We sell starter kits for small pets and want our own hamster cage: a table-top home for one dwarf hamster or a pair of adult mice.
It comes with a running wheel, a feeding bowl and a raised platform that doubles as a hide. Children do much of the daily care.

1. Volume: 50,000 a year.
2. Factory cost: €7 at most for the complete cage, without tooling.
3. Outside size: 540 × 370 × 210 mm at most, for our shelves and cartons.
4. Empty mass: 1.6 kg at most.
5. The animal can be seen from every side and from above.
6. The cage holds 40 mm of bedding. No gap is wider than 3 mm where its main parts meet.
7. Air openings total at least 250 cm², and none is wider than 9 mm.
8. An access door gives a clear opening of at least 200 × 150 mm. One hand can open it, and it stays open by itself.
9. The shut door withstands a 10 N push from inside, anywhere on it.
10. The cage comes apart without tools for a weekly wash in hand-hot soapy water, for five years. Each fastening that holds the main parts together frees at 5 to 20 N from one finger.
11. Owners will pick the cage up by its top. It must not part under 40 N.
12. The wheel's running surface is at least 90 mm across. Neither wheel nor platform tips or yields under a 200 g animal.
13. The hide has two ways in, each at least 40 mm wide.
14. Nothing within reach is sharp, and no zinc is within reach of teeth.

# The design

### What the animal and the owner do to it

A 200 g animal weighs 2 N. Its worst place is the front edge of the wheel's track, furthest from the support. At the door I take 10 N on a single bar or at a corner. Lifting puts 40 N through the joint between the halves, normally 20 N on each of two fastenings. Weekly washing for five years means about 260 openings, so anything that springs needs a tough material.

### Keeping litter in while letting air through

A deep tray holds the bedding, a clear hood keeps in what is kicked up, and a wire door in the roof gives both air and access.

| Choice | Alternative | Why it loses |
|---|---|---|
| Clear hood, one wire door | All-wire top | At 540 × 370 mm its 1.82 m perimeter needs about 170 uprights and 340 end welds, and litter flies out. The door's bars need 72 welds |
| Moulded hood | Thermoformed sheet | It cannot form hinge hooks, clip pins and catch bosses, so these become extra pieces |
| Styrene-butadiene hood | Polystyrene | Cheaper, but brittle: a dropped hood may crack into sharp pieces |
| Styrene-butadiene hood | Polycarbonate | Tougher, but the hood takes roughly 0.6 kg of resin, and the €7 aim favours the cheaper one |
| 488 × 333 × 186 mm | Filling the size limit | Shells grow with area, by about 1.24 times; the cage reaches about 1.7 kg |
| Wheel on the platform's wall | Axle through the tray's wall | It needs a slide in the tray's mould, which is larger and dearer than the platform's |

The tray is 71 mm deep inside. The hood's flange lies on its rim, and a skirt goes 12 mm down round it with 1 mm of play a side.

### The hood must not be the spring

Styrene-butadiene yields at about 25 MPa and has a modulus of about 1500 MPa, so it bears at most 25 / 1500 = 1.7% of strain. A snap arm cut into the 14.4 mm high skirt, 2.4 mm thick and bent 1.2 mm, would see 1.5 × 2.4 × 1.2 / 14.4² = 2.1%. So the springs go into two separate polypropylene clips, one at each end.

Each clip swings on a 4 mm pin in the hood, bows out round the flange and hooks under the tray's lip, where a 1.2 mm bead holds it. The bow is 20 × 2.8 mm and stands about 15 mm outside the pin. At 20 N it carries 20 × 15 / 26 = 12 MPa; with all 40 N on one clip, 23 MPa, against about 30 MPa for polypropylene. The pin spans 20.6 mm and with all 40 N sees about 40 × 20.6 / 8 / 6.3 = 16 MPa, against the hood's 25 MPa.

### A door that opens from above only

The frame is 2.5 mm wire, 256 × 180 mm on centre lines. Eighteen 1.6 mm bars at 9.47 mm pitch leave 7.9 mm gaps. They lie under two cross wires, so a push from inside presses them against these. With 10 N in the middle of the 94 mm span, a bar sees 0.175 × 10 × 94 / 0.40 = 410 MPa, against about 500 MPa yield for drawn wire.

The near wire turns under three stiff hooks. Pushed at a near corner, the door pivots on its other near rest, and the outer hook holds 10 × 188 / 151 = 12.5 N. Its 15 × 2.4 mm top sees 12.5 × 1.5 / 14.4 = 1.3 MPa. Noses on the outer two keep it there, and the steel flexes past them at assembly. Two acetal tabs turn over the far wire. Pushed at a rear corner, the door pivots on its far rest, and the nearer tab holds 10 × 228 / 165 = 14 N. A pip under each tab's tail clicks into the roof, so the tab stays put. The door opens to 165° and rests on a slope in the roof. Shut, it lies in a recess 9.5 mm deep, so only the catches stand above the roof, by 1.3 mm.

### Platform, wheel and bowl

The platform is a shell with a ramp, a deck 79 mm above the floor and a dark room below. Its back falls at 30° to the tray's wall, leaving no slot to drop into. The wheel turns on a fixed 6 mm axle snapped into the front wall. Its bore is 6.2 mm at the narrowest, with 0.6 mm of end play. With 2 N at the front of the track, the axle sees 2 × 64 / 16.6 = 8 MPa, against about 60 MPa for acetal.

### Pieces and processes at 50,000 a year

This volume carries injection moulds. To hold the cost, every mould pulls straight except the platform's, which has one slide.

| Piece | Count | Material | Process, and what it asks |
|---|---|---|---|
| Tray | 1 | Clarified PP, uncoloured | Moulded in a polished tool; even 2 mm wall, rim open downward |
| Hood | 1 | Clear styrene-butadiene | Moulded in a polished tool; 2.4 mm wall, windows under hooks and pins |
| Side clip | 2 | PP | Moulded; one section, parted at half its width |
| Door catch | 2 | Acetal | Moulded; cored head, split along the pull |
| Door frame | 1 | Mild steel, chromed | Bent from coil, butt-welded |
| Door bar | 18 | Mild steel, chromed | Cut from coil, ends blunted |
| Cross wire | 2 | Mild steel, chromed | Cut, far end turned back |
| Platform | 1 | PP | Moulded; arches open at the bottom edge, slide for two holes |
| Axle | 1 | Acetal | Moulded; fluted to avoid thick lumps |
| Wheel | 1 | Translucent PS | Moulded along its axis |
| Bowl | 1 | PP | Moulded; hollow double wall |

The hood's wall follows from its filling. The melt must run an estimated 525 mm round the roof opening, about 220 wall thicknesses, which the first shots in styrene-butadiene must prove.

The door is resistance-welded in a jig, then plated with nickel and chrome; zinc is ruled out by gnawing. No finished parts are bought, only resin and wire.

### Order of assembly

1. Weld and plate the door.
2. Slide its hinge wire under the hooks, past the noses, and shut it.
3. Snap in the two catches.
4. Snap the axle into the platform and push on the wheel.
5. Stand platform and bowl in the tray.
6. Lower the hood.
7. Snap each clip on its pin and press it under the rim.

### Check against the brief

| Need | Verdict |
|---|---|
| 1 Volume | Met by choice of process: moulding, wire bending and jig welding |
| 2 Cost | Not costed. Straight-pull moulds and the small amount of welding serve it; the tougher hood works against it |
| 3 Size | Met: 488 × 333 × 186 mm over clips and catches |
| 4 Mass | Met: about 1.4 kg |
| 5 View | Met from above, and from every side when the animal is up on the platform. Lower down to be tested: a coloured tray would hide the lowest 76 mm from the side, so it is moulded in uncoloured, clarified PP; a sample must show how well one sees through it |
| 6 Bedding and joint | Missed in part. The tray holds 40 mm, but the wheel clears the floor by only 9 mm and the doorways are 36 and 39 mm high, so bedding must be thin there until wheel and platform are raised. Joint of tray and hood met: 2 mm with the hood pushed to one side. Joint of door and hood met with the door at rest. On a bare ledge the slot under the door's frame would be 3 mm, and slightly more when the door is pushed up, so a lip 1.8 mm high narrows it to 2.3 mm. At the finger grip, where the frame bows out, about 6 mm would stay open between the last bar and the hood; there the lip is 3.5 mm high, reaches toward that bar and leaves 2.1 mm. The gaps under a push are still to be gauged |
| 7 Air | Met: about 340 cm², gaps of 7.9 mm |
| 8 Door | Met: 246 × 167 mm clear, measured at the grip's lip; catches and grip are worked in turn by one hand. At 165° the open door is well past upright and stays there by its own weight |
| 9 Push | To be tested. At mid-span the bar holds by calculation on rigid cross wires; their give adds to its 410 MPa and is still to be worked out. Its crossings, pressed down to 1 mm and softened by welding, the welds and the catch barbs need proof |
| 10 Washing | No tools needed. Five-year life to be tested; clip release is estimated at 11 N, also to be tested; the force that turns a door catch is not worked out yet. Soapy water may crack the hood where it is stressed, or rust the door at its welds: a wash test must cover both |
| 11 Lifting | The bow and the pin hold by calculation; the bead's grip is to be tested |
| 12 Wheel | Running surface met: 102 mm over the ribs. The axle holds by calculation; the platform's wall round it, the deck and the wheel's back are to be tested. Tipping to be tested: 2 N acts about 45 mm outside the platform's foot (90 N·mm), against roughly 130 N·mm from the platform's own weight |
| 13 Hide | Met on a bare floor only: doorways 54 and 52 mm wide. Missed on 40 mm of bedding, which buries them until the platform grows |
| 14 Safety | To be tested: a dropped hood must not break into sharp pieces, see below. Otherwise met in design: rounded corners at the hood's flange, blunted wire ends, no zinc, guards round the catch barbs; moulded edges to be checked for flash |

The trade-offs I accept, save the first, which must change, and the hood's drop safety and draft, which stay open:

- **Low wheel.** Raising it by 31 mm, the least that clears 40 mm of bedding, puts the axle at 99 mm, above the 84 mm deck whose wall carries it. So the platform must grow by the full 40 mm, since its doorways start at the floor; ramp, headroom and tipping need new sums.
- **Dearer hood.** Polystyrene costs less, but a dropped hood of it may crack. Styrene-butadiene stretches by tens of per cent before it breaks; whether a dropped hood stays whole is still to be tested. A crack would start at a sharp corner, so those between wall and flange are rounded, 2 mm outside and 1 mm inside. The small fins and hooks have only 0.5 to 1° of draft, and the lips and rests under the door have none; these must get some before the mould is cut.
- **Open door.** Pressing down on its edge works on a long lever. The cross wires are estimated to take a set at about 15 N, still to be tested.
- **Clips open one at a time.** Both hands are then free to lift the hood.

The model that follows doesn't have the taller platform or the added draft yet, and this holds up its release. Next:

1. Drop-test the hood for sharp pieces.
2. Redraw the platform and try it on full bedding; give the hood's lips and rests their draft.
3. Gauge the door's gaps while pushing it up.
4. Judge the tray sample, then cost the cage.

design.py (build123d, millimetres) builds the pieces and their assembly, and ends with product, the parts list, where each made piece names the folder of its shop programs. Its other words: bodies: what moves as one, the first standing still; joins: how the copies of a body hold; joints: a tree, each at 0 in the pose drawn; after: joints that move first; holds_by: the pair that keeps a setting, or hand, or load; stops: copies that meet at the end of a range; order: each copy with the way it comes from, and how far; show: about six seconds of the product at work; set: formed after fitting; comes_out: pulls right out; limbs: a latch, tab or flap that bends as part of its piece; carries: the load of its use; yearly: how many are made in a year; spec: the ratings, loads, sizes and flows of such a product; turn: leaves its place by turning.

FILE: design.py
"""Hamster cage: tray, clear hood with a wire door and two side clips, platform, wheel and bowl."""

from functools import cache
from math import asin, degrees, radians, sin, tan

from build123d import *


# Plan of the hood's skirt; every other level of tray and hood is an inset from it
LENGTH, WIDTH, CORNER = 466, 333, 46
END_BOW, SIDE_BOW = 8, 7

# Tray; levels are (height, inset, corner radius)
WALL = 2
RIM_Z, LIP_Z, FLOOR_Z = 76, 64, 5
RIM_PLAY, RIM_DRAFT, RIM_ROUND, LEDGE_ROUND = 1, 8, 4, 2.5  # the play takes up 0.4% of the length in shrinkage and warmth
TUB = [(FLOOR_Z, 28, 60), (62, 20, 33), (RIM_Z, 19.5, 33)]  # the steep band behind the lip keeps the tray on the mould's core
TUB_ROUND = 12
FOOT_X, FOOT_Y, FOOT_R, FOOT_H = 167, 103, 29, 55
FOOT_DRAFT, FOOT_ROUND, FOOT_BLEND = 6, 8, 8
MID_FOOT_R = 12  # under the middle of the floor

# Hood
HOOD_WALL, SKIRT_DRAFT = 2.4, 3  # a wall in which the melt runs round the door's opening to the far end
FLANGE_Z, ROOF_Z, ROOF_ROUND = RIM_Z + HOOD_WALL, 185, 12
FLANGE_ROUND, FLANGE_EDGE = 2, 1  # where the wall meets the flange, outside and inside
DOME = [(RIM_Z - 4, 10.5, 35), (130, 17, 32), (ROOF_Z, 30, 28)]
FIN_H, FIN_T, FIN_INSET = 23, 2.4, 3
SIDE_LUG_X, SIDE_LUG_W, SIDE_LUG_ROUND = (-112, -3, 50, 156), 13, 4.5
END_LUG_Y, END_LUG_W, END_LUG_ROUND = 66, 15, 3
LUG_H, LUG_INSET, LUG_DRAFT = 12, 4.5, 6
HOOD_LIFT = 90  # clears the wheel

# Side clips; x counts outward from the skirt, z from the floor
CLIP_W, CLIP_T, CLIP_PLAY = 20, 2.8, 0.3
PIN_X, PIN_Z, PIN_D = -5.5, 93, 4  # between the cheeks of the hood's bracket
KNUCKLE_R, KNUCKLE_T, KNUCKLE_MOUTH = 1.9, 1, 3.2  # its two jaws are sprung on the pin, so the clip stays where it is swung
CHEEK_T, CHEEK_Z, CHEEK_INSET = 2.6, 97, 1.2
BOW_X, BOW_Z, BOW_R, BOW_ROUND = -12.2, 80, 23, 8
BEAD_X, BEAD_H, BEAD_TIP = -6.6, 1.2, -12  # behind the tray's lip
TAB_X, TAB_Z, TAB_W = 7, 54.5, 15
GRIP_RIBS, GRIP_RIB_R, GRIP_RIB_ARC = 9, 0.4, 40
CLIP_FLEX, CLIP_FREE, CLIP_OPEN = 6.5, 45, 114.5  # degrees: the bow opens; the hook is well clear; the bow meets the hood
LIP_X = -HOOD_WALL - RIM_PLAY  # the tray's lip

# Door, on the centre lines of its wires
DOOR_X, DOOR_L, DOOR_W, DOOR_R = -40, 256, 180, 6
FRAME_D, BAR_D, CROSS_D = 2.5, 1.6, 2.5
BARS, CROSS_X = 18, 47
BAR_PITCH, BAR_L = DOOR_W / (BARS + 1), DOOR_L + FRAME_D
GRIP_R, GRIP_BLEND, GRIP_ANGLE = 22, 12, 48
HOOK_R, HOOK_L = 4, 8  # the hook ends short of the last bar
CROSS_TAIL, WIRE_CHAMFER = 0.8, 0.3  # past the hinge wire; all free ends are blunted
SET_DOWN = 0.6  # the electrodes press the thicker wires this far into a hot bar
CROSS_Z = (FRAME_D + CROSS_D) / 2
BUTT, BUTT_X = 0.1, 110  # between the frame's ends in its far side, filled by their butt weld
DOOR_OPEN = 165

# Seat of the door in the roof
RECESS, RECESS_DRAFT, RECESS_ROUND, SIDE_GAP, END_GAP = 9.5, 3, 3, 13.5, 2.5
LEDGE_W, SCALLOP_R, SCALLOP_OUT = 5, 26, 10
WELL_R, WELL_Y, WELL_DEPTH, WELL_ROUND = 11.5, 10.5, 7, 5  # room for a fingertip under the grip
BED_FROM, BED_TO = 5, 45  # the slope that the open door lies on, from the hinge wire
NEAR_REST_X, FAR_REST_X, REST_H, REST_T = (-60, 60), (-100, -38, 38, 100), 3, 1.4  # ribs that the shut door lies on
SILL_H, SILL_IN, GRIP_SILL_H = 1.8, 2.6, 3.5  # the ledge's lip, inside the frame's centre line and clear of the swinging cross wires; it is higher at the grip
HINGE_X, HINGE_W, HINGE_T, HINGE_PLAY = (-91, 0, 91), 15, 2.4, 0.2
HINGE_NOSE, HINGE_LEAD = 0.7, 2
LEDGE_Z = ROOF_Z - RECESS
DOOR_Z = LEDGE_Z + REST_H + FRAME_D / 2

# Door catches: tabs that turn on a split pin; y counts outward from the pin
CATCH_X, CATCH_Y = 65, 7.5  # from the middle of the door's far wire
CATCH_W = 10  # narrow enough to lie beside the door when it is turned
CATCH_NOSE, CATCH_BACK, CATCH_TAIL, CATCH_WALL, CATCH_T = 10.5, 2.8, 15, 1.5, 1.2  # the tail reaches back over the roof to carry the pip
CATCH_TAIL_W = 6  # the tail tapers, so that the door passes it when the catch is turned to its stop
CATCH_PIN_D, CATCH_BARB, CATCH_TIP, CATCH_PLAY = 5, 0.7, 2.6, 0.1
BOSS_D, GUARD_BORE, GUARD_H = 9, 6.8, 3.2  # the guard keeps the animal's teeth off the barbs
PIP_Y, PIP_R, PIP_DEPTH = 13, 1.5, 0.8  # under the tail, deeper than the catch can rock in its play
TAIL_FLEX, CATCH_OPEN = 5, 97.5  # degrees: the pip is out of its dimple, the nose meets the recess's wall
SPLIT = 1.8  # of a snap pin

# Platform; outlines are (x, y, corner radius), the slope is (distance downhill, height, radius)
DECK_Z, DECK_DRAFT, DECK_ROUND, DECK_PLAY = 84, 2, 4, 0.5
DECK = [(-221, 0, 10), (-58, 0, 110), (20, -88, 10), (38, -60, 40), (56, -5, 10), (24, 22, 20),
        (-18, 102, 60), (-66, 155, 10), (-213, 147, 34)]  # the lip on the tray's ledge
DOWNHILL = -35
SLOPE = [(-360, DECK_Z, 0), (-106, DECK_Z, 140), (12, 16, 110), (100, 7, 0)]
PORCH = [(-80, 44, 12), (33, 6, 14), (47, 78, 60), (48, 110, 25), (22, 165, 10), (-80, 165, 10)]
PORCH_Z, PORCH_FALL, PORCH_DRAFT, PORCH_ROUND = 52, 8, 5, 6
ARCHES = [(-57, -10, -24, 54, 36), (38, 48, 79, 52, 39)]  # x, y, heading, width, height
DIMPLES, DIMPLE_R, DIMPLE_DEPTH = [(0, 39), (18, -56)], 2.5, 0.6
DECK_BACK, PORCH_BACK, BACK_FALL = 121, 100, 30  # behind these lines both fall to the tray's wall, and leave no slot
LIP_END, LIP_FALL, LIP_HEADING = -150, 50, 25  # where the deck's corner ends
LEG_X, LEG_Y, LEG_D, LEG_T, LEG_DRAFT = 10 - FOOT_X, FOOT_Y - 8, 16, 2.4, 0.55  # stands in the hollow of a foot of the tray
SEAT_X, SEAT_Z, SEAT_W, SEAT_H = -144, 68, 8, 14
VENT_X, VENT_Z, VENT_H = -177, 64, 11
SKIRT_Z = -5  # level of the outlines

# Wheel and axle
WHEEL_D, WHEEL_W, WHEEL_T, WHEEL_DRAFT, RIBS = 112, 56, 1.8, 1, 24
WHEEL_FRONT_R = WHEEL_D / 2 - 1
WHEEL_BACK_R = WHEEL_FRONT_R - WHEEL_W * tan(radians(WHEEL_DRAFT))
HUB_D, HUB_FRONT, HUB_BACK = 11, 16, 8  # the hub stands out on both sides of the wheel's back
HUB_BORE, HUB_TAPER = 6.2, 0.11  # the bore is narrowest at its middle
AXLE_D, JOURNAL_L, NECK_D = 6, 15, 5.4  # the hub runs on the unsplit journal, clear of the split neck
JOURNAL_WEB, JOURNAL_RING = 3.2, 2.5  # it is fluted at its sides, up to a full ring at its loaded end
AXLE_BARB, AXLE_TIP, END_PLAY = 1, 4, 0.6
AXLE_FLANGE_D, AXLE_FLANGE_T, SHOULDER_D, SHOULDER_Z = 24, 2.2, 9, 3.5
ANCHOR_L, ANCHOR_W, ANCHOR_T, ANCHOR_BARB, ANCHOR_PLAY = 15, 8, 1.2, 0.7, 0.1

# Bowl
BOWL_X, BOWL_Y, BOWL_D, BOWL_TOP_D, BOWL_H, BOWL_T = 159, -2, 60, 53, 27, 1.6
BOWL_RIM, BOWL_ROUND, BOWL_FOOT = 4.6, 2.1, 0.8
DISH_D, DISH_Z, DISH_ROUND = 38, 3.6, 10  # hollow between dish and outer wall
NOTCHES, NOTCH_AT, NOTCH_DEPTH, NOTCH_ANGLE = 3, 83, 5, 60

UP = (Align.CENTER, Align.CENTER, Align.MIN)


def plan(z, inset, corner):
    """The cage's outline at one level: four bowed sides and round corners."""
    a, b = LENGTH / 2 - inset, WIDTH / 2 - inset
    x, y = a - END_BOW, b - SIDE_BOW
    with BuildSketch(Plane.XY.offset(z)) as outline:
        with BuildLine():
            for s in (1, -1):
                ThreePointArc((s * x, -s * y), (s * a, 0), (s * x, s * y))
                ThreePointArc((s * x, s * y), (0, s * b), (-s * x, s * y))
        make_face()
        fillet(outline.vertices(), corner)
    return outline.sketch


def rounded(*points):
    """A face through points (x, y) or (x, y, corner radius)."""
    with BuildSketch() as outline:
        with BuildLine():
            Polyline([p[:2] for p in points], close=True)
        make_face()
        for x, y, *radius in points:
            if any(radius):
                fillet(outline.vertices().sort_by_distance((x, y))[0], *radius)
    return outline.sketch


def slab(plane, outline, half):
    """An outline drawn out to both sides of a parting plane, with draft."""
    with BuildPart() as block:
        with BuildSketch(plane):
            add(outline)
        extrude(amount=half)
        draft(block.faces().sort_by(Axis(plane.origin, plane.z_dir))[1:-1], plane, 0.6)
        mirror(about=plane)
    return block.part


def snap_pin(d, length, barb, tip):
    """A split pin along z, with two barbs at its end; the split draws along y."""
    r = d / 2
    with BuildPart() as pin:
        Cylinder(r, length, align=UP)
        for z, a, b in ((0, r + barb, r), (tip / 2, r + barb - 0.4, r - 0.2), (tip, r - 0.7, r - 0.9)):
            with BuildSketch(Plane.XY.offset(length + z)):
                Ellipse(a, b)
        loft()
        with BuildSketch(Plane.XZ):
            with Locations((0, length)):
                SlotOverall(2 * length - 0.4, SPLIT, rotation=90)
        extrude(amount=d, both=True, taper=-0.6, mode=Mode.SUBTRACT)
    return pin.part


def on_skirt(heading, along):
    """A place on the skirt's outline, x pointing outward: heading 0 or 180 for an end, 90 or 270 for a side."""
    if heading % 180:
        reach, half, bow = WIDTH / 2, LENGTH / 2 - END_BOW, SIDE_BOW
    else:
        reach, half, bow = LENGTH / 2, WIDTH / 2 - SIDE_BOW, END_BOW
    r = (half**2 + bow**2) / (2 * bow)
    return Rot(Z=heading) * Pos(reach - r, 0) * Rot(Z=degrees(asin(along / r))) * Pos(r, 0)


def top_edges(part):
    return part.faces().sort_by(Axis.Z)[-1].outer_wire().edges()


def bottom_edges(part):
    return part.faces().sort_by(Axis.Z)[0].outer_wire().edges()


def on_front_wall(x, z):
    """A place on the platform's front wall, z pointing outward."""
    return Pos(x, (z - SKIRT_Z) * tan(radians(DECK_DRAFT)), z) * Rot(X=90 - DECK_DRAFT)


# From the centre of a frame wire: its room in a lug or under a catch, and the ledge below it
WIRE_ROOM, WIRE_FLOOR = FRAME_D / 2 + HINGE_PLAY, LEDGE_Z - DOOR_Z
# From the top of that room: the roof, and the underside of the ledge
TO_ROOF, TO_UNDERSIDE = ROOF_Z - DOOR_Z - WIRE_ROOM, WIRE_FLOOR - HOOD_WALL - WIRE_ROOM

END_LUGS = [on_skirt(heading, y) for heading in (0, 180) for y in (-END_LUG_Y, END_LUG_Y)]
SIDE_LUGS = [on_skirt(heading, way * x) for heading, way in ((90, -1), (270, 1)) for x in SIDE_LUG_X]
CLIPS = [on_skirt(heading, 0) for heading in (0, 180)]
DOOR = Pos(DOOR_X, 0, DOOR_Z)
HINGES = [DOOR * Pos(x, -DOOR_W / 2) for x in HINGE_X]
CATCHES = [DOOR * Pos(x, DOOR_W / 2 + CATCH_Y, WIRE_ROOM) for x in (-CATCH_X, CATCH_X)]
SEAT = on_front_wall(SEAT_X, SEAT_Z)
WHEEL = SEAT * Pos(Z=SHOULDER_Z + END_PLAY / 2 + HUB_BACK)


@cache
def tub(out):
    """The room in the tray, grown by out."""
    (z0, inset0, corner0), *upper = TUB
    with BuildPart() as room:
        loft([plan(z0 - out, inset0 - 0.8 * out, corner0 + out), *[plan(z, inset - out, corner + out) for z, inset, corner in upper]], ruled=True)
        fillet(bottom_edges(room), TUB_ROUND + out)
    return room.part


def basin(out):
    """The tub with the hollows of its five feet, grown by out."""
    r = FOOT_R - WALL + out
    with BuildPart() as foot:
        Cone(r, r + FOOT_H * tan(radians(FOOT_DRAFT)), FOOT_H, align=UP)
        fillet(bottom_edges(foot), FOOT_ROUND - WALL + out)
    with BuildPart() as hollows:
        with Locations((0, 0, WALL - out)):
            Cone(MID_FOOT_R + out / 2, MID_FOOT_R + out / 2 + 6, 6, align=UP)
            with GridLocations(2 * FOOT_X, 2 * FOOT_Y, 2, 2):
                add(foot.part)
        add(tub(out))
        fillet(hollows.edges(Select.NEW), FOOT_BLEND - out)
    return hollows.part


@cache
def rim(inset, top, lean, below=0):
    """The turned-down rim as a block up to the height top."""
    low, high = (inset + (z - LIP_Z) * tan(radians(lean)) for z in (LIP_Z - below, top))
    with BuildPart() as block:
        loft([plan(LIP_Z - below, low, CORNER - low), plan(top, high, CORNER - high)])
        fillet(top_edges(block), RIM_ROUND + top - RIM_Z)
    return block.part


def make_tray():
    with BuildPart() as tray:
        add(rim(-LIP_X, RIM_Z, RIM_DRAFT))
        add(rim(WALL - LIP_X, RIM_Z - WALL, RIM_DRAFT, below=1), mode=Mode.SUBTRACT)
        add(basin(WALL))
        add(basin(0), mode=Mode.SUBTRACT)
        fillet(tray.faces().sort_by(Axis.Z)[-1].inner_wires()[0].edges(), LEDGE_ROUND)
    return tray.part


def lug(width, radius, skin):
    """An arched lug between the hood's wall and the edge of its flange, shrunk by skin."""
    with BuildPart() as block:
        with BuildSketch(Plane.XY.offset(RIM_Z - 2 - skin)):
            with Locations((-LUG_INSET - skin, 0)):
                Rectangle(20, width - 2 * skin, align=(Align.MAX, Align.CENTER))
        extrude(amount=LUG_H + 4, taper=LUG_DRAFT)
        fillet(top_edges(block).filter_by(Axis.X), radius - skin)
    return block.part


def recess(out):
    """The sunk seat of the door with the scallop and the finger well at its grip, grown by out."""
    with BuildPart() as seat:
        with BuildSketch(Pos(DOOR_X, 0, LEDGE_Z - out)) as outline:
            Rectangle(DOOR_L + 2 * (END_GAP + out), DOOR_W + 2 * (SIDE_GAP + out))
            with Locations((0, DOOR_W / 2 + SIDE_GAP + SCALLOP_OUT - SCALLOP_R)):
                Circle(SCALLOP_R + out)
            corners = outline.vertices().sort_by(Axis.X)
            fillet(corners[:2] + corners[-2:], DOOR_R + 2 + out)
            fillet(corners[2:-2], DOOR_R - out)
        extrude(amount=RECESS + 3, taper=-RECESS_DRAFT)
        fillet(bottom_edges(seat), RECESS_ROUND - HOOD_WALL + out)
        with Locations((DOOR_X, DOOR_W / 2 + WELL_Y, LEDGE_Z - WELL_DEPTH - out)):
            Cone(WELL_R - 1 + out, WELL_R + out, WELL_DEPTH + 1, align=UP)
        fillet(bottom_edges(seat), WELL_ROUND + out)
    return seat.part


def bed(out):
    """The slope from the recess up to the roof, on which the cross wires of the open door lie, grown by out."""
    with BuildPart() as slope:
        with BuildSketch(HINGES[1] * Rot(X=DOOR_OPEN) * Pos(0, BED_FROM - out, CROSS_Z + CROSS_D / 2 + out)):
            Rectangle(DOOR_L + 2 * (END_GAP - 0.5 + out), BED_TO - BED_FROM + 2 * out, align=(Align.CENTER, Align.MIN))
        extrude(amount=-2 * RECESS, taper=-10)
    return slope.part


@cache
def hood_form(skin, below=0):
    """The hood as a solid block, shrunk by skin."""
    with BuildPart() as form:
        loft([plan(min(z, ROOF_Z - skin), inset + skin, corner - skin) for z, inset, corner in DOME])
        fillet(top_edges(form), ROOF_ROUND - skin)
        add(recess(skin), mode=Mode.SUBTRACT)
        fillet(form.faces().sort_by(Axis.Z)[-1].inner_wires()[0].edges(), RECESS_ROUND - skin)
        add(bed(skin), mode=Mode.SUBTRACT)
        add(rim(skin, FLANGE_Z - skin, SKIRT_DRAFT, below))
        flange = next(f for f in form.faces() if abs(f.center().Z - FLANGE_Z + skin) < 0.1)
        fillet(flange.inner_wires()[0].edges(), FLANGE_EDGE if skin else FLANGE_ROUND)
        with Locations(SIDE_LUGS):
            add(lug(SIDE_LUG_W, SIDE_LUG_ROUND, skin))
        with Locations(END_LUGS):
            add(lug(END_LUG_W, END_LUG_ROUND, skin))
    return form.part


def fin():
    """A fin, which stiffens a corner of the flange."""
    with BuildPart() as blade:
        with BuildSketch(Plane.XY.offset(RIM_Z - 1)):
            with Locations((-FIN_INSET, 0)):
                Rectangle(18, FIN_T, align=(Align.MAX, Align.CENTER))
        extrude(amount=FIN_H + 3, taper=1)
    return blade.part


def cheeks():
    """The two sides of the bracket that a side clip hangs in."""
    with BuildPart() as sides:
        with BuildSketch(Plane.XY.offset(RIM_Z - 4)):
            with Locations([(-CHEEK_INSET, s * ((CLIP_W + CHEEK_T) / 2 + CLIP_PLAY - 0.2)) for s in (-1, 1)]):
                Rectangle(16, CHEEK_T, align=(Align.MAX, Align.CENTER))
        extrude(amount=CHEEK_Z - RIM_Z + 4, taper=0.6)
        fillet(sides.edges().group_by(Axis.Z)[-1].group_by(Axis.X)[-1], PIN_D)
    return sides.part


def pin_window():
    """The slot in the flange through which the underside of a clip's pin is moulded."""
    with BuildPart() as window:
        with BuildSketch(Pos(PIN_X, 0, PIN_Z)):
            Rectangle(PIN_D + 0.4, CLIP_W + 2 * CLIP_PLAY + 0.2)
        extrude(amount=RIM_Z - 5 - PIN_Z, taper=-0.6)
    return window.part


def hinge_window():
    """The hinge wire's room in a lug, open toward the door; the mould's core rises through it."""
    with BuildPart() as window:
        with BuildSketch(Pos(0, -WIRE_ROOM, WIRE_ROOM)):
            Rectangle(HINGE_W + 0.6, WIRE_ROOM + LEDGE_W + 1, align=(Align.CENTER, Align.MIN))
        extrude(amount=TO_UNDERSIDE - 1, taper=-0.6)
        fillet(top_edges(window).sort_by(Axis.Y)[0], FRAME_D / 2)
    return window.part


def hinge_lug():
    """A stiff hook over the hinge wire, tied to the recess's wall by two ribs."""
    with BuildPart() as hook:
        with BuildSketch(Pos(0, -WIRE_ROOM - HINGE_T, WIRE_FLOOR)):
            Rectangle(HINGE_W, HINGE_T + 2 * WIRE_ROOM + HINGE_LEAD + 0.2, align=(Align.CENTER, Align.MIN))
        extrude(amount=WIRE_ROOM + HINGE_T - WIRE_FLOOR, taper=0.6)
        fillet(top_edges(hook).filter_by(Axis.X), HINGE_T - 0.6)
        with Locations([(s * (HINGE_W / 2 - REST_T), -SIDE_GAP / 2 - WIRE_ROOM, WIRE_FLOOR) for s in (-1, 1)]):
            Box(REST_T, SIDE_GAP - WIRE_ROOM, REST_H, align=UP)
        with Locations([(s * HINGE_W / 2, 0.25, WIRE_FLOOR) for s in (-1, 1)]):  # the ledge's lip turns in under the wire beside the window
            Box(2 * REST_T, 6.5, SILL_H, align=UP)
    return hook.part


def hinge_nose():
    """Keeps the wire in an outer lug; the door's corner springs down to pass it, so the hood need not bend."""
    r, point = WIRE_ROOM, FRAME_D / 2 - HINGE_NOSE
    with BuildPart() as nose:
        with BuildSketch(Plane.YZ):
            add(rounded((r, r), (r, point), (r + 0.5, point), (r + HINGE_LEAD, r)))
        extrude(amount=HINGE_W / 2 - 0.3, both=True)
    return nose.part


def catch_boss():
    """The boss that a door catch turns on, and the guard round its barbs under the ledge."""
    r, bore, low = BOSS_D / 2, GUARD_BORE / 2, TO_UNDERSIDE - GUARD_H
    with BuildPart() as boss:
        with BuildSketch(Plane.XZ):
            add(rounded((0, 0), (r - 0.1, 0), (r + 0.05, TO_UNDERSIDE + 1), (r, low, 0.5), (bore + 0.05, low), (bore, TO_UNDERSIDE), (0, TO_UNDERSIDE)))
        revolve()
    return boss.part

def make_hood():
    corners = plan(0, 0, CORNER).edges().sort_by(SortBy.RADIUS)[:4]
    with BuildPart() as hood:
        add(hood_form(0))
        with Locations([Location(Plane(e @ 0.5, x_dir=e @ 0.5 - e.arc_center, z_dir=(0, 0, 1))) for e in corners]):
            add(fin())
        with Locations(CLIPS):
            add(cheeks())
        add(hood_form(HOOD_WALL, below=1), mode=Mode.SUBTRACT)
        with Locations(CLIPS):
            add(pin_window(), mode=Mode.SUBTRACT)
            with Locations((PIN_X, 0, PIN_Z)):
                Cylinder(PIN_D / 2, CLIP_W + CHEEK_T, rotation=(90, 0, 0))
        # door opening, rests, hinge and the seats of the catches
        with BuildSketch(Pos(DOOR_X, 0, LEDGE_Z + 1)):
            RectangleRounded(DOOR_L - 2 * LEDGE_W, DOOR_W - 2 * LEDGE_W, DOOR_R)
        extrude(amount=-HOOD_WALL - 2, mode=Mode.SUBTRACT)
        with Locations([(DOOR_X + x, s * DOOR_W / 2, LEDGE_Z) for s, rests in ((-1, NEAR_REST_X), (1, FAR_REST_X)) for x in rests]):
            Box(REST_T, 2 * LEDGE_W - 2, REST_H, align=UP)
        # lip round the opening; between the middle rests, at the grip, it stands on the ledge's edge
        with BuildSketch(Pos(DOOR_X, 0, LEDGE_Z)):
            for inset, mode in ((SILL_IN, Mode.ADD), (SILL_IN + REST_T, Mode.SUBTRACT)):
                RectangleRounded(DOOR_L - 2 * inset, DOOR_W - 2 * inset, DOOR_R - inset, mode=mode)
            with Locations((0, DOOR_W / 2)):
                Rectangle(2 * FAR_REST_X[2], 2 * LEDGE_W, mode=Mode.SUBTRACT)
        extrude(amount=SILL_H)
        with Locations((DOOR_X, DOOR_W / 2 - LEDGE_W - 1, LEDGE_Z - HOOD_WALL)):
            Box(2 * FAR_REST_X[2] + REST_T, HOOD_WALL, HOOD_WALL + GRIP_SILL_H, align=UP)
        with Locations(HINGES):
            add(hinge_lug())
            add(hinge_window(), mode=Mode.SUBTRACT)
        with Locations(HINGES[::2]):
            add(hinge_nose())
        with Locations(CATCHES):
            add(catch_boss())
            Cylinder(CATCH_PIN_D / 2 + CATCH_PLAY, -2 * TO_UNDERSIDE + 1, mode=Mode.SUBTRACT)
            with Locations((0, PIP_Y, TO_ROOF + PIP_R - PIP_DEPTH)):
                Sphere(PIP_R + CATCH_PLAY, rotation=(90, 0, 0), mode=Mode.SUBTRACT)
    return hood.part


def bow(skin):
    """A side clip's outline from the pin round to the tray's lip, shrunk by skin."""
    low, top = LIP_Z - CLIP_T + skin, PIN_Z + PIN_D / 2 + CLIP_T - skin
    with BuildSketch() as outline:
        with Locations((BOW_X, BOW_Z)):
            Circle(BOW_R - skin)
        with Locations((PIN_X - 1.5 - skin, low)):
            Rectangle(2 * BOW_R, top - low, align=Align.MIN, mode=Mode.INTERSECT)
        fillet(outline.vertices().group_by(Axis.Y)[-1].sort_by(Axis.X)[-1], BOW_ROUND - skin)
        fillet(outline.vertices().group_by(Axis.Y)[-1].sort_by(Axis.X)[0], 2)
    return outline.sketch

def make_side_clip():
    """A ribbed bow that swings on the hood's pin and hooks under the tray's lip, where a bead holds it; a tab pulls it free."""
    under, crest, mouth = LIP_Z - CLIP_T, LIP_Z + BEAD_H, KNUCKLE_MOUTH / 2
    with BuildSketch() as section:
        add(bow(0))
        add(bow(CLIP_T), mode=Mode.SUBTRACT)
        with Locations((BOW_X, BOW_Z)), PolarLocations(BOW_R - 0.1, GRIP_RIBS, -5, GRIP_RIB_ARC):
            Circle(GRIP_RIB_R)
        add(rounded((BEAD_X, LIP_Z), (BEAD_X - 0.7, crest), (BEAD_X - 1.7, crest), (BEAD_TIP, LIP_Z - 1, 0.6), (BEAD_TIP, under, 0.6), (PIN_X, under), (PIN_X, LIP_Z)))
        add(rounded((-0.5, under + 1), (TAB_X - 1, TAB_Z - 1), (TAB_X + 1, TAB_Z + 0.5, 1), (2.2, LIP_Z - 0.8)))
        with Locations((PIN_X, PIN_Z)):
            Circle(KNUCKLE_R + KNUCKLE_T)
            Circle(KNUCKLE_R - 0.03, mode=Mode.SUBTRACT)
            add(rounded((-mouth, 0), (-mouth, -1.5), (-mouth - 1.4, -4), (mouth + 1.4, -4), (mouth, -1.5), (mouth, 0)), mode=Mode.SUBTRACT)
    with BuildPart() as clip:
        add(slab(Plane.XZ, section.sketch, CLIP_W / 2))
        with Locations((PIN_X, 0, PIN_Z)):  # the middle of the drafted bore is a straight land
            Cylinder(KNUCKLE_R, CLIP_W, rotation=(90, 0, 0), mode=Mode.SUBTRACT)
        with BuildSketch(Plane.YZ):
            with Locations((0, TAB_Z + TAB_W)):
                SlotOverall(2 * TAB_W, TAB_W, rotation=90)
            with Locations((0, under - 0.2)):
                Rectangle(2 * CLIP_W, PIN_Z, align=(Align.CENTER, Align.MIN))
        extrude(amount=BOW_R, both=True, mode=Mode.INTERSECT)
    return clip.part


# Bent wires: straight lengths, and (angle to the left, centre-line radius) for bends
GRIP_HALF = (GRIP_R + GRIP_BLEND) * sin(radians(GRIP_ANGLE))
CORNER_BEND, FAR_RUN, END_RUN = (-90, DOOR_R), DOOR_L / 2 - DOOR_R - GRIP_HALF, DOOR_W - 2 * DOOR_R
FRAME_START = (BUTT_X, DOOR_W / 2, 0)
FRAME_PATH = [DOOR_L / 2 - DOOR_R - BUTT_X, CORNER_BEND, END_RUN, CORNER_BEND, DOOR_L - 2 * DOOR_R, CORNER_BEND, END_RUN, CORNER_BEND, FAR_RUN,
              (GRIP_ANGLE, GRIP_BLEND), (-2 * GRIP_ANGLE, GRIP_R), (GRIP_ANGLE, GRIP_BLEND), BUTT_X - BUTT - GRIP_HALF]
CROSS_START = (-DOOR_W / 2 - CROSS_TAIL, 0, 0)
CROSS_PATH = [DOOR_W + CROSS_TAIL, (180, HOOK_R), HOOK_L]
# A bar is cut straight and bows a little in the welding jig: over the frame's ends, under the cross wires
BAR_END_Z, BAR_CROSS_Z = (FRAME_D + BAR_D) / 2 - SET_DOWN, CROSS_Z - (CROSS_D + BAR_D) / 2 + SET_DOWN
BAR_Z, BAR_BOW = (BAR_END_Z + BAR_CROSS_Z) / 2, BAR_END_Z - BAR_CROSS_Z
BAR_FLAT, BAR_BEND_R = CROSS_X + 12, 2000


def bent_wire(diameter, start, path):
    """A wire that leaves start along x and is bent in one plane."""
    at, way = Vector(start), Vector(1, 0)
    with BuildPart() as wire:
        with BuildLine():
            for step in path:
                if isinstance(step, tuple):
                    piece = JernArc(at, way, radius=step[1], arc_size=step[0])
                else:
                    piece = Line(at, at + way * step)
                at, way = piece @ 1, piece % 1
        with BuildSketch(Plane(start, z_dir=(1, 0, 0))):
            Circle(diameter / 2)
        sweep()
    return wire.part


def make_door_frame():
    return bent_wire(FRAME_D, FRAME_START, FRAME_PATH)


def make_cross_wire():
    with BuildPart() as wire:
        add(bent_wire(CROSS_D, CROSS_START, CROSS_PATH))
        chamfer(wire.faces().filter_by(GeomType.PLANE).edges(), WIRE_CHAMFER)
    return wire.part


def make_door_bar():
    """A bar as welded: set down on the crown of the frame's ends, and under the two cross wires."""
    with BuildPart() as bar:
        with BuildLine(Plane.XZ) as line:
            FilletPolyline((-BAR_L / 2, BAR_BOW / 2), (-BAR_FLAT, -BAR_BOW / 2), (BAR_FLAT, -BAR_BOW / 2), (BAR_L / 2, BAR_BOW / 2), radius=BAR_BEND_R)
        with BuildSketch(Plane(line.line @ 0, z_dir=line.line % 0)):
            Circle(BAR_D / 2)
        sweep()
        chamfer(bar.faces().filter_by(GeomType.PLANE).edges(), WIRE_CHAMFER)
        for x, z, diameter in ((DOOR_L / 2, 0, FRAME_D), (CROSS_X, CROSS_Z, CROSS_D)):
            with Locations((-x, 0, z - BAR_Z), (x, 0, z - BAR_Z)):
                Cylinder(diameter / 2, BAR_PITCH, rotation=(90, 0, 0), mode=Mode.SUBTRACT)
    return bar.part


def make_door_catch():
    """A tab whose nose turns over the door's far wire; a pip under its springy tail clicks into the roof and keeps it there."""
    under = TO_ROOF + CATCH_PLAY
    top, t = under + CATCH_T, CATCH_WALL
    with BuildSketch() as section:
        add(rounded((-CATCH_NOSE, 0, 0.5), (CATCH_BACK, 0), (CATCH_BACK, under, 0.6), (CATCH_TAIL, under), (CATCH_TAIL, top, 0.5),
                    (-CATCH_PIN_D, top, 2), (-CATCH_NOSE, t, 0.5)))
        add(rounded((2.8 - CATCH_NOSE, t, 0.4), (CATCH_BACK - t, t, 0.8), (CATCH_BACK - t, top - t, 0.8), (0.5 - CATCH_PIN_D, top - t, 1)), mode=Mode.SUBTRACT)
    with BuildPart() as catch:
        with Locations((0, PIP_Y, TO_ROOF + PIP_R - PIP_DEPTH)):
            Sphere(PIP_R, rotation=(90, 0, 0))
        split(bisect_by=Plane.XY.offset(under + 0.3), keep=Keep.BOTTOM)
        add(slab(Plane.YZ, section.sketch, CATCH_W / 2))
        with BuildSketch():
            add(rounded((CATCH_W / 2, CATCH_BACK + 0.7), (CATCH_TAIL_W / 2, CATCH_TAIL), (CATCH_W / 2, CATCH_TAIL)))
            mirror(about=Plane.YZ)
        extrude(amount=RECESS, mode=Mode.SUBTRACT)
        add(Pos(Z=0.3) * Rot(180, 0, 90) * snap_pin(CATCH_PIN_D, 0.3 + CATCH_PLAY - TO_UNDERSIDE, CATCH_BARB, CATCH_TIP))
    return catch.part


def above(place, heading, fall, skin):
    """The room above a slope that falls from place toward heading, grown by skin."""
    with BuildPart() as room:
        with Locations(Pos(place) * Rot(Z=heading) * Rot(Y=fall) * Pos(Z=-skin)):
            Box(LENGTH, 2 * LENGTH, 2 * DECK_Z, align=UP)
    return room.part


def upper_edges(part, count):
    """The edges that belong to so many upward faces: 1 for their outline, 2 for a crease."""
    top = [f for f in part.faces() if f.normal_at().Z > 0.5]
    return [e for f in top for e in f.edges() if sum(e in g.edges() for g in top) == count]


@cache
def platform_form(skin):
    """Deck, ramp and porch as a solid block, shrunk by skin."""
    with BuildPart() as deck:
        with BuildSketch(Plane.XY.offset(SKIRT_Z)):
            add(rounded(*DECK))
            offset(amount=-skin)
        extrude(amount=DECK_Z + 10, taper=DECK_DRAFT)
        with BuildSketch(Plane.XZ.rotated((0, 0, DOWNHILL))):
            add(rounded(*SLOPE, (SLOPE[-1][0], -20), (SLOPE[0][0], -20)))
            offset(amount=-skin)
        extrude(amount=300, both=True, mode=Mode.INTERSECT)
        corner = (LIP_END, DECK_BACK, DECK_Z)
        add(above(corner, 90, BACK_FALL, skin) & above(corner, LIP_HEADING, LIP_FALL, skin), mode=Mode.SUBTRACT)
        fillet(upper_edges(deck, 1), DECK_ROUND - skin)
    with BuildPart() as porch:
        with BuildSketch(Plane.XY.offset(SKIRT_Z)):
            add(rounded(*PORCH))
            offset(amount=-skin)
        extrude(amount=PORCH_Z + 28, taper=PORCH_DRAFT)
        split(bisect_by=Plane((PORCH[1][0], 0, PORCH_Z - skin)).rotated((0, PORCH_FALL, 0)), keep=Keep.BOTTOM)
        add(above((PORCH[1][0], PORCH_BACK, PORCH_Z), 90, BACK_FALL, skin), mode=Mode.SUBTRACT)
        fillet(upper_edges(porch, 2)[0], 4 * PORCH_ROUND - skin)
        fillet(upper_edges(porch, 1), PORCH_ROUND - skin)
        add(deck.part)
        for x, y in DIMPLES if skin == 0 else []:
            spot, normal = porch.part.find_intersection_points(Axis((x, y, DECK_Z + 1), (0, 0, -1)))[0]
            with Locations(Plane(spot, z_dir=normal)):
                Cone(DIMPLE_R - DIMPLE_DEPTH, DIMPLE_R + DIMPLE_DEPTH, 2 * DIMPLE_DEPTH, mode=Mode.SUBTRACT)
    return porch.part


def arches():
    with BuildPart() as doorways:
        for x, y, heading, width, height in ARCHES:
            with BuildSketch(Pos(x, y, FLOOR_Z - 2) * Rot(Z=heading) * Rot(X=90)):
                Ellipse(width / 2, height + 2)
            extrude(amount=14, both=True)
    return doorways.part


def wall_holes():
    """The axle's seat in the platform's front wall, and an air hole that is too small for the axle's key."""
    with BuildPart() as holes:
        for place, height in ((SEAT, SEAT_H), (on_front_wall(VENT_X, VENT_Z), VENT_H)):
            with BuildSketch(place * Pos(Z=-WALL - 0.5)):
                RectangleRounded(SEAT_W, height, 1.5)
            extrude(amount=WALL + 1, taper=-DECK_DRAFT)
    return holes.part


def platform_room():
    """Where the platform may be: in the tub, and on the rim's ledge."""
    with BuildPart() as room:
        add(Pos(DECK_PLAY, -DECK_PLAY) * tub(0))
        with Locations((0, 0, RIM_Z)):
            Box(LENGTH, WIDTH, 30, align=UP)
    return room.part


def make_platform():
    with BuildPart() as platform:
        add(platform_form(0))
        add([platform_form(WALL), arches(), wall_holes()], mode=Mode.SUBTRACT)
        add(platform_room(), mode=Mode.INTERSECT)
        with BuildSketch(Pos(LEG_X, LEG_Y, DECK_Z - WALL + 0.5)):
            Circle(LEG_D / 2)
            Circle(LEG_D / 2 - LEG_T, mode=Mode.SUBTRACT)
        extrude(amount=2 * WALL - DECK_Z - 0.5, taper=LEG_DRAFT)
    return platform.part


def make_wheel():
    front, back, hub, mouth = WHEEL_FRONT_R, WHEEL_BACK_R, HUB_D / 2, HUB_BORE / 2 + HUB_TAPER
    with BuildPart() as wheel:
        with BuildSketch(Plane.XZ):
            add(rounded((HUB_BORE / 2, (HUB_FRONT - HUB_BACK) / 2), (mouth, -HUB_BACK), (hub - 0.3, -HUB_BACK, 0.6), (hub - 0.1, 0, 1), (back, 0, 3),
                        (front, WHEEL_W - 2), (WHEEL_D / 2, WHEEL_W - 2, 0.5), (WHEEL_D / 2, WHEEL_W), (front - WHEEL_T, WHEEL_W, 0.6),
                        (back - WHEEL_T, WHEEL_T, 1.2), (hub, WHEEL_T, 1), (hub - 0.2, HUB_FRONT, 0.6), (mouth, HUB_FRONT)))
        revolve()
        with PolarLocations(back - WHEEL_T, RIBS, start_angle=180 / RIBS), Locations(Pos(Z=1) * Rot(Y=WHEEL_DRAFT)):
            Cone(1.2, 0.7, WHEEL_W - 3, align=UP)
    return wheel.part


def make_axle():
    """From the platform's wall outward: flange, shoulder, journal, split neck and barbed tip; behind it an arrow-head anchor."""
    side, behind, t = SEAT_W / 2 - ANCHOR_PLAY, -WALL - ANCHOR_PLAY, ANCHOR_T
    with BuildPart() as axle:
        with BuildSketch(Plane.XZ):
            add(rounded((0, 0), (SHOULDER_D / 2 + 1.5, 0), (AXLE_FLANGE_D / 2, 0.1), (AXLE_FLANGE_D / 2, AXLE_FLANGE_T - 0.3, 0.6),
                        (SHOULDER_D / 2, AXLE_FLANGE_T), (SHOULDER_D / 2, SHOULDER_Z), (0, SHOULDER_Z)))
        revolve()
        with BuildSketch(Plane.XY.offset(SHOULDER_Z)):
            Circle(AXLE_D / 2)
            Rectangle(JOURNAL_WEB, SHOULDER_D, mode=Mode.INTERSECT)
            Rectangle(NECK_D, JOURNAL_WEB / 2)
        extrude(amount=JOURNAL_L)
        with Locations((0, 0, SHOULDER_Z + JOURNAL_L)):
            Cylinder(AXLE_D / 2, JOURNAL_RING, align=(Align.CENTER, Align.CENTER, Align.MAX))
            add(snap_pin(NECK_D, HUB_BACK + HUB_FRONT + END_PLAY - JOURNAL_L, AXLE_BARB, AXLE_TIP))
        wing = [(1, 0.5), (1, 2 - ANCHOR_L), (2.1, 2 - ANCHOR_L), (side - t + 0.5, -3), (side - t, -1.1), (side, -1.1), (side, behind),
                (side + ANCHOR_BARB, behind), (side + ANCHOR_BARB, -3), (1.9 + t, -ANCHOR_L, 1.5)]
        add(slab(Plane.XZ, rounded(*wing, *[(-x, *rest) for x, *rest in wing[::-1]]), ANCHOR_W / 2))
        add(slab(Plane.XZ, rounded((0.9, 0.5), (0.9, -4), (-0.9, -4), (-0.9, 0.5)), SEAT_H / 2 - ANCHOR_PLAY))  # key, as high as the hole
    return axle.part


def bowl_form(skin):
    """The bowl as a solid block, shrunk by skin except underneath."""
    crest, spread = (BOWL_H - skin, BOWL_ROUND - skin), tan(radians(NOTCH_ANGLE / 2))
    root = BOWL_H - NOTCH_DEPTH - skin / sin(radians(NOTCH_ANGLE / 2))
    with BuildPart() as form:
        with BuildSketch(Plane.XZ):
            add(rounded((0, -skin), (BOWL_D / 2 - skin, -skin), (BOWL_TOP_D / 2 - skin, *crest),
                        (BOWL_TOP_D / 2 - BOWL_RIM + skin, *crest), (DISH_D / 2 + skin, DISH_Z - skin, DISH_ROUND + skin), (0, DISH_Z - skin)))
        revolve()
        for k in range(NOTCHES):
            with BuildSketch(Plane.YZ.rotated((0, 0, NOTCH_AT + k * 360 / NOTCHES))):
                add(rounded((0, root, 0.6 + skin), (12 * spread, root + 12), (-12 * spread, root + 12)))
            extrude(amount=BOWL_D, mode=Mode.SUBTRACT)
    return form.part


def make_bowl():
    lean = degrees((BOWL_D - BOWL_TOP_D) / 2 / BOWL_H)
    with BuildPart() as bowl:
        add(bowl_form(0))
        Cone(BOWL_D / 2 + BOWL_FOOT, BOWL_D / 2 - 0.6, 3.5, align=UP)
        add(bowl_form(BOWL_T), mode=Mode.SUBTRACT)
        # a crease runs down from each notch
        with PolarLocations(BOWL_D / 2 + 0.9, NOTCHES, start_angle=NOTCH_AT), Locations(Pos(Z=-1) * Rot(Y=-lean)):
            Cone(1.3, 1.7, BOWL_H + 1, align=UP, mode=Mode.SUBTRACT)
    return bowl.part


if __name__ == "__main__":
    bar, cross, catch, clip = make_door_bar(), make_cross_wire(), make_door_catch(), make_side_clip()
    assembly = Compound(children=[
        Location() * make_tray(),  # Tray-1
        Location() * make_hood(),  # Hood-1
        *[place * clip for place in CLIPS],  # Side clip
        *[place * catch for place in CATCHES],  # Door catch
        DOOR * make_door_frame(),  # Door frame-1
        *[DOOR * Pos(0, (k - (BARS - 1) / 2) * BAR_PITCH, BAR_Z) * bar for k in range(BARS)],  # Door bar
        DOOR * Pos(CROSS_X, 0, CROSS_Z) * Rot(Z=90) * cross,  # Cross wire-1
        DOOR * Pos(-CROSS_X, 0, CROSS_Z) * Rot(Z=90) * Rot(X=180) * cross,  # Cross wire-2
        Location() * make_platform(),  # Platform-1
        SEAT * make_axle(),  # Axle-1
        WHEEL * make_wheel(),  # Wheel-1
        Pos(BOWL_X, BOWL_Y, FLOOR_Z) * make_bowl(),  # Bowl-1
    ])

YELLOW = "#f8ec28 plastic"
WIRE = {"material": "mild steel S235", "finish": "chrome"}  # low-carbon wire, drawn to a yield of 500 MPa
DOOR_BARS, CROSS_WIRES = [f"Door bar-{k + 1}" for k in range(BARS)], ["Cross wire-1", "Cross wire-2"]
AXLE_WAY = Plane(SEAT).z_dir
CLIP_PINS = {k: {"at": (place * Pos(PIN_X, 0, PIN_Z)).position, "axis": -Plane(place).y_dir} for k, place in enumerate(CLIPS, 1)}

BOWS = [{"name": f"bow {k}", "of": f"Side clip-{k}", "box": [[BEAD_TIP - 1, -CLIP_W, TAB_Z - 1], [BOW_R, CLIP_W, BOW_Z]],
         "at": (place * Pos(BOW_X + BOW_R - CLIP_T / 2, 0, BOW_Z)).position, "axis": CLIP_PINS[k]["axis"], "range": [0, CLIP_FLEX]} for k, place in enumerate(CLIPS, 1)]
TAILS = [{"name": f"tail {k}", "of": f"Door catch-{k}", "box": [[-CATCH_W, CATCH_BACK + 0.7, 0], [CATCH_W, CATCH_TAIL + 1, RECESS]],
          "at": (place * Pos(0, CATCH_BACK + 0.7, TO_ROOF + CATCH_PLAY + CATCH_T / 2)).position, "axis": [1, 0, 0], "range": [0, TAIL_FLEX]} for k, place in enumerate(CATCHES, 1)]


def both(joint, value):
    return {f"{joint} {k}": value for k in (1, 2)}


product = {
    "name": "Hamster cage",
    "yearly": 50000,

    "pieces": {
        "Tray": {"folder": "tray", "material": "PP", "finish": "translucent #eef2f2 plastic"},  # clarified, uncoloured
        "Hood": {"folder": "hood", "material": "SBC (tough PS)", "finish": "clear"},  # styrene-butadiene
        "Side clip": {"folder": "side_clip", "material": "PP", "finish": YELLOW},
        "Door catch": {"folder": "door_catch", "material": "acetal (POM)", "finish": YELLOW},
        "Door frame": {"folder": "door_frame", **WIRE},
        "Door bar": {"folder": "door_bar", **WIRE, "set": True},  # no forming step of its own: the welder bows and dents it
        "Cross wire": {"folder": "cross_wire", **WIRE},
        "Platform": {"folder": "platform", "material": "PP", "finish": YELLOW},
        "Axle": {"folder": "axle", "material": "acetal (POM)", "finish": YELLOW},
        "Wheel": {"folder": "wheel", "material": "PS", "finish": "translucent #0884e8 plastic"},
        "Bowl": {"folder": "bowl", "material": "PP", "finish": YELLOW},
    },
    "bodies": {
        "cage": ["Tray-1"],
        "hood": ["Hood-1"],
        **{f"clip {k}": [f"Side clip-{k}"] for k in (1, 2)},
        **{f"catch {k}": [f"Door catch-{k}"] for k in (1, 2)},
        "door": ["Door frame-1", *CROSS_WIRES, *DOOR_BARS],
        "wheel": ["Wheel-1"],
    },
    "joins": [
        *[[wire, bar, "weld"] for wire in ("Door frame-1", *CROSS_WIRES) for bar in DOOR_BARS],  # resistance welds
        *[[wire, "Door frame-1", "weld"] for wire in CROSS_WIRES],
        *[[f"{piece}-{k}", "Hood-1", "snap"] for piece in ("Side clip", "Door catch") for k in (1, 2)],
        ["Axle-1", "Platform-1", "snap"],
        ["Wheel-1", "Axle-1", "snap"],
        ["Door frame-1", "Hood-1", "snap"],
        ["Platform-1", "Tray-1", "rests"],
        ["Bowl-1", "Tray-1", "rests"],
    ],
    "limbs": BOWS + TAILS,
    "joints": [
        {"name": "hood", "type": "slide", "on": "cage", "moves": "hood", "at": [0, 0, RIM_Z], "axis": [0, 0, 1], "range": [0, HOOD_LIFT], "comes_out": True,
         "after": both("clip", CLIP_FREE) | both("bow", 0), "holds_by": "hand"},  # the hand holds it once it is lifted; shut, the two side clips do
        *[{"name": f"clip {k}", "type": "hinge", "on": "hood", "moves": f"clip {k}", **pin, "range": [0, CLIP_OPEN],
           "after": {f"bow {k}": CLIP_FLEX}, "holds_by": [f"Side clip-{k}", "Hood-1"]} for k, pin in CLIP_PINS.items()],  # the knuckle grips its pin; shut, the bead catches the tray's lip too
        *[{"name": f"catch {k}", "type": "hinge", "on": "hood", "moves": f"catch {k}", "at": place.position, "axis": [0, 0, 1], "range": [-CATCH_OPEN, CATCH_OPEN],
           "after": {f"tail {k}": TAIL_FLEX}, "holds_by": [f"Door catch-{k}", "Hood-1"]} for k, place in enumerate(CATCHES, 1)],
        {"name": "door", "type": "hinge", "on": "hood", "moves": "door", "at": HINGES[1].position, "axis": [1, 0, 0], "range": [0, DOOR_OPEN],
         "after": both("catch", 90), "holds_by": ["Door catch-1", "Door frame-1"]},  # both catches hold it shut; open, it lies on the roof by both cross wires
        {"name": "wheel", "type": "hinge", "on": "cage", "moves": "wheel", "at": SEAT.position, "axis": AXLE_WAY},
    ],
    "stops": [
        {"joint": "hood", "at": 0, "between": ["Hood-1", "Tray-1"]},
        {"joint": "door", "at": 0, "between": ["Door frame-1", "Hood-1"]},
        {"joint": "door", "at": DOOR_OPEN, "between": ["Cross wire-1", "Hood-1"]},
    ],
    "order": [
        {"put": ["Tray-1"]},
        {"group": "furniture", "steps": [
            {"put": ["Platform-1"]},
            {"put": ["Axle-1"], "from": AXLE_WAY, "travel": 25},
            {"put": ["Wheel-1"], "from": AXLE_WAY, "travel": 35},
        ]},
        {"put": ["@furniture"], "from": [0, 0, 1], "travel": 100},
        {"put": ["Bowl-1"], "from": [0, 0, 1], "travel": 100},
        {"group": "grille", "steps": [
            {"put": ["Door frame-1"]},
            {"put": DOOR_BARS, "from": [0, 0, 1], "travel": 20},
            {"put": CROSS_WIRES, "from": [0, 0, 1], "travel": 20},
        ]},
        {"group": "top", "steps": [
            {"put": ["Hood-1"]},
            {"put": ["@grille"], "turn": {"at": HINGES[1].position, "axis": [1, 0, 0], "angle": 20}, "path": [[0, LEDGE_W + 0.5, 0], [0, 0, 30]]},
            {"put": ["Door catch-1", "Door catch-2"], "from": [0, 0, 1], "travel": 30},
        ]},
        {"put": ["@top"], "from": [0, 0, 1], "travel": 90},
        *[{"put": [f"Side clip-{k}"], "turn": {**CLIP_PINS[k], "angle": CLIP_FREE}, "path": [Plane(place * Rot(Y=-CLIP_FREE)).z_dir * 5, Plane(place).x_dir * 30]}
          for k, place in enumerate(CLIPS, 1)],
    ],

    "show": [
        {"move": both("tail", TAIL_FLEX), "seconds": 0.1},
        {"move": both("catch", 90), "seconds": 0.4},
        {"move": {"door": DOOR_OPEN} | both("tail", 0), "seconds": 1.1},
        {"move": {"wheel": 720}, "seconds": 1.5, "steady": True},
        {"move": {"door": 0} | both("tail", TAIL_FLEX), "seconds": 0.8},
        {"move": both("catch", 0) | both("bow", CLIP_FLEX), "seconds": 0.3},
        {"move": both("tail", 0) | both("clip", CLIP_FREE), "seconds": 0.3},
        {"move": both("bow", 0), "seconds": 0.1},
        {"move": {"hood": HOOD_LIFT}, "seconds": 0.8},
        {"move": {"hood": 0}, "seconds": 0.6},
        {"move": both("bow", CLIP_FLEX), "seconds": 0.1},
        {"move": both("clip", 0), "seconds": 0.2},
        {"move": both("bow", 0), "seconds": 0.1},
    ],
    "carries": [{"on": ["Axle-1"], "newtons": 2}, {"on": ["Platform-1"], "newtons": 2}],
    "spec": {
        "size": [LENGTH + 2 * (BOW_X + BOW_R), WIDTH, ROOF_Z],
        "grams": 1400,
        "loads": [
            {"on": "Wheel-1", "newtons": 2, "way": [0, 0, -1], "at": (WHEEL * Pos(0, WHEEL_T - WHEEL_BACK_R, WHEEL_W / 2)).position},  # running at the foot of the track
            {"on": "Cross wire-1", "newtons": 10, "way": [0, 0, 1]},  # pushing at the door
            {"on": "Hood-1", "newtons": 40, "way": [0, 0, 1]},  # carried by the hood: over three times the weight of the filled tray
        ],
    },
}
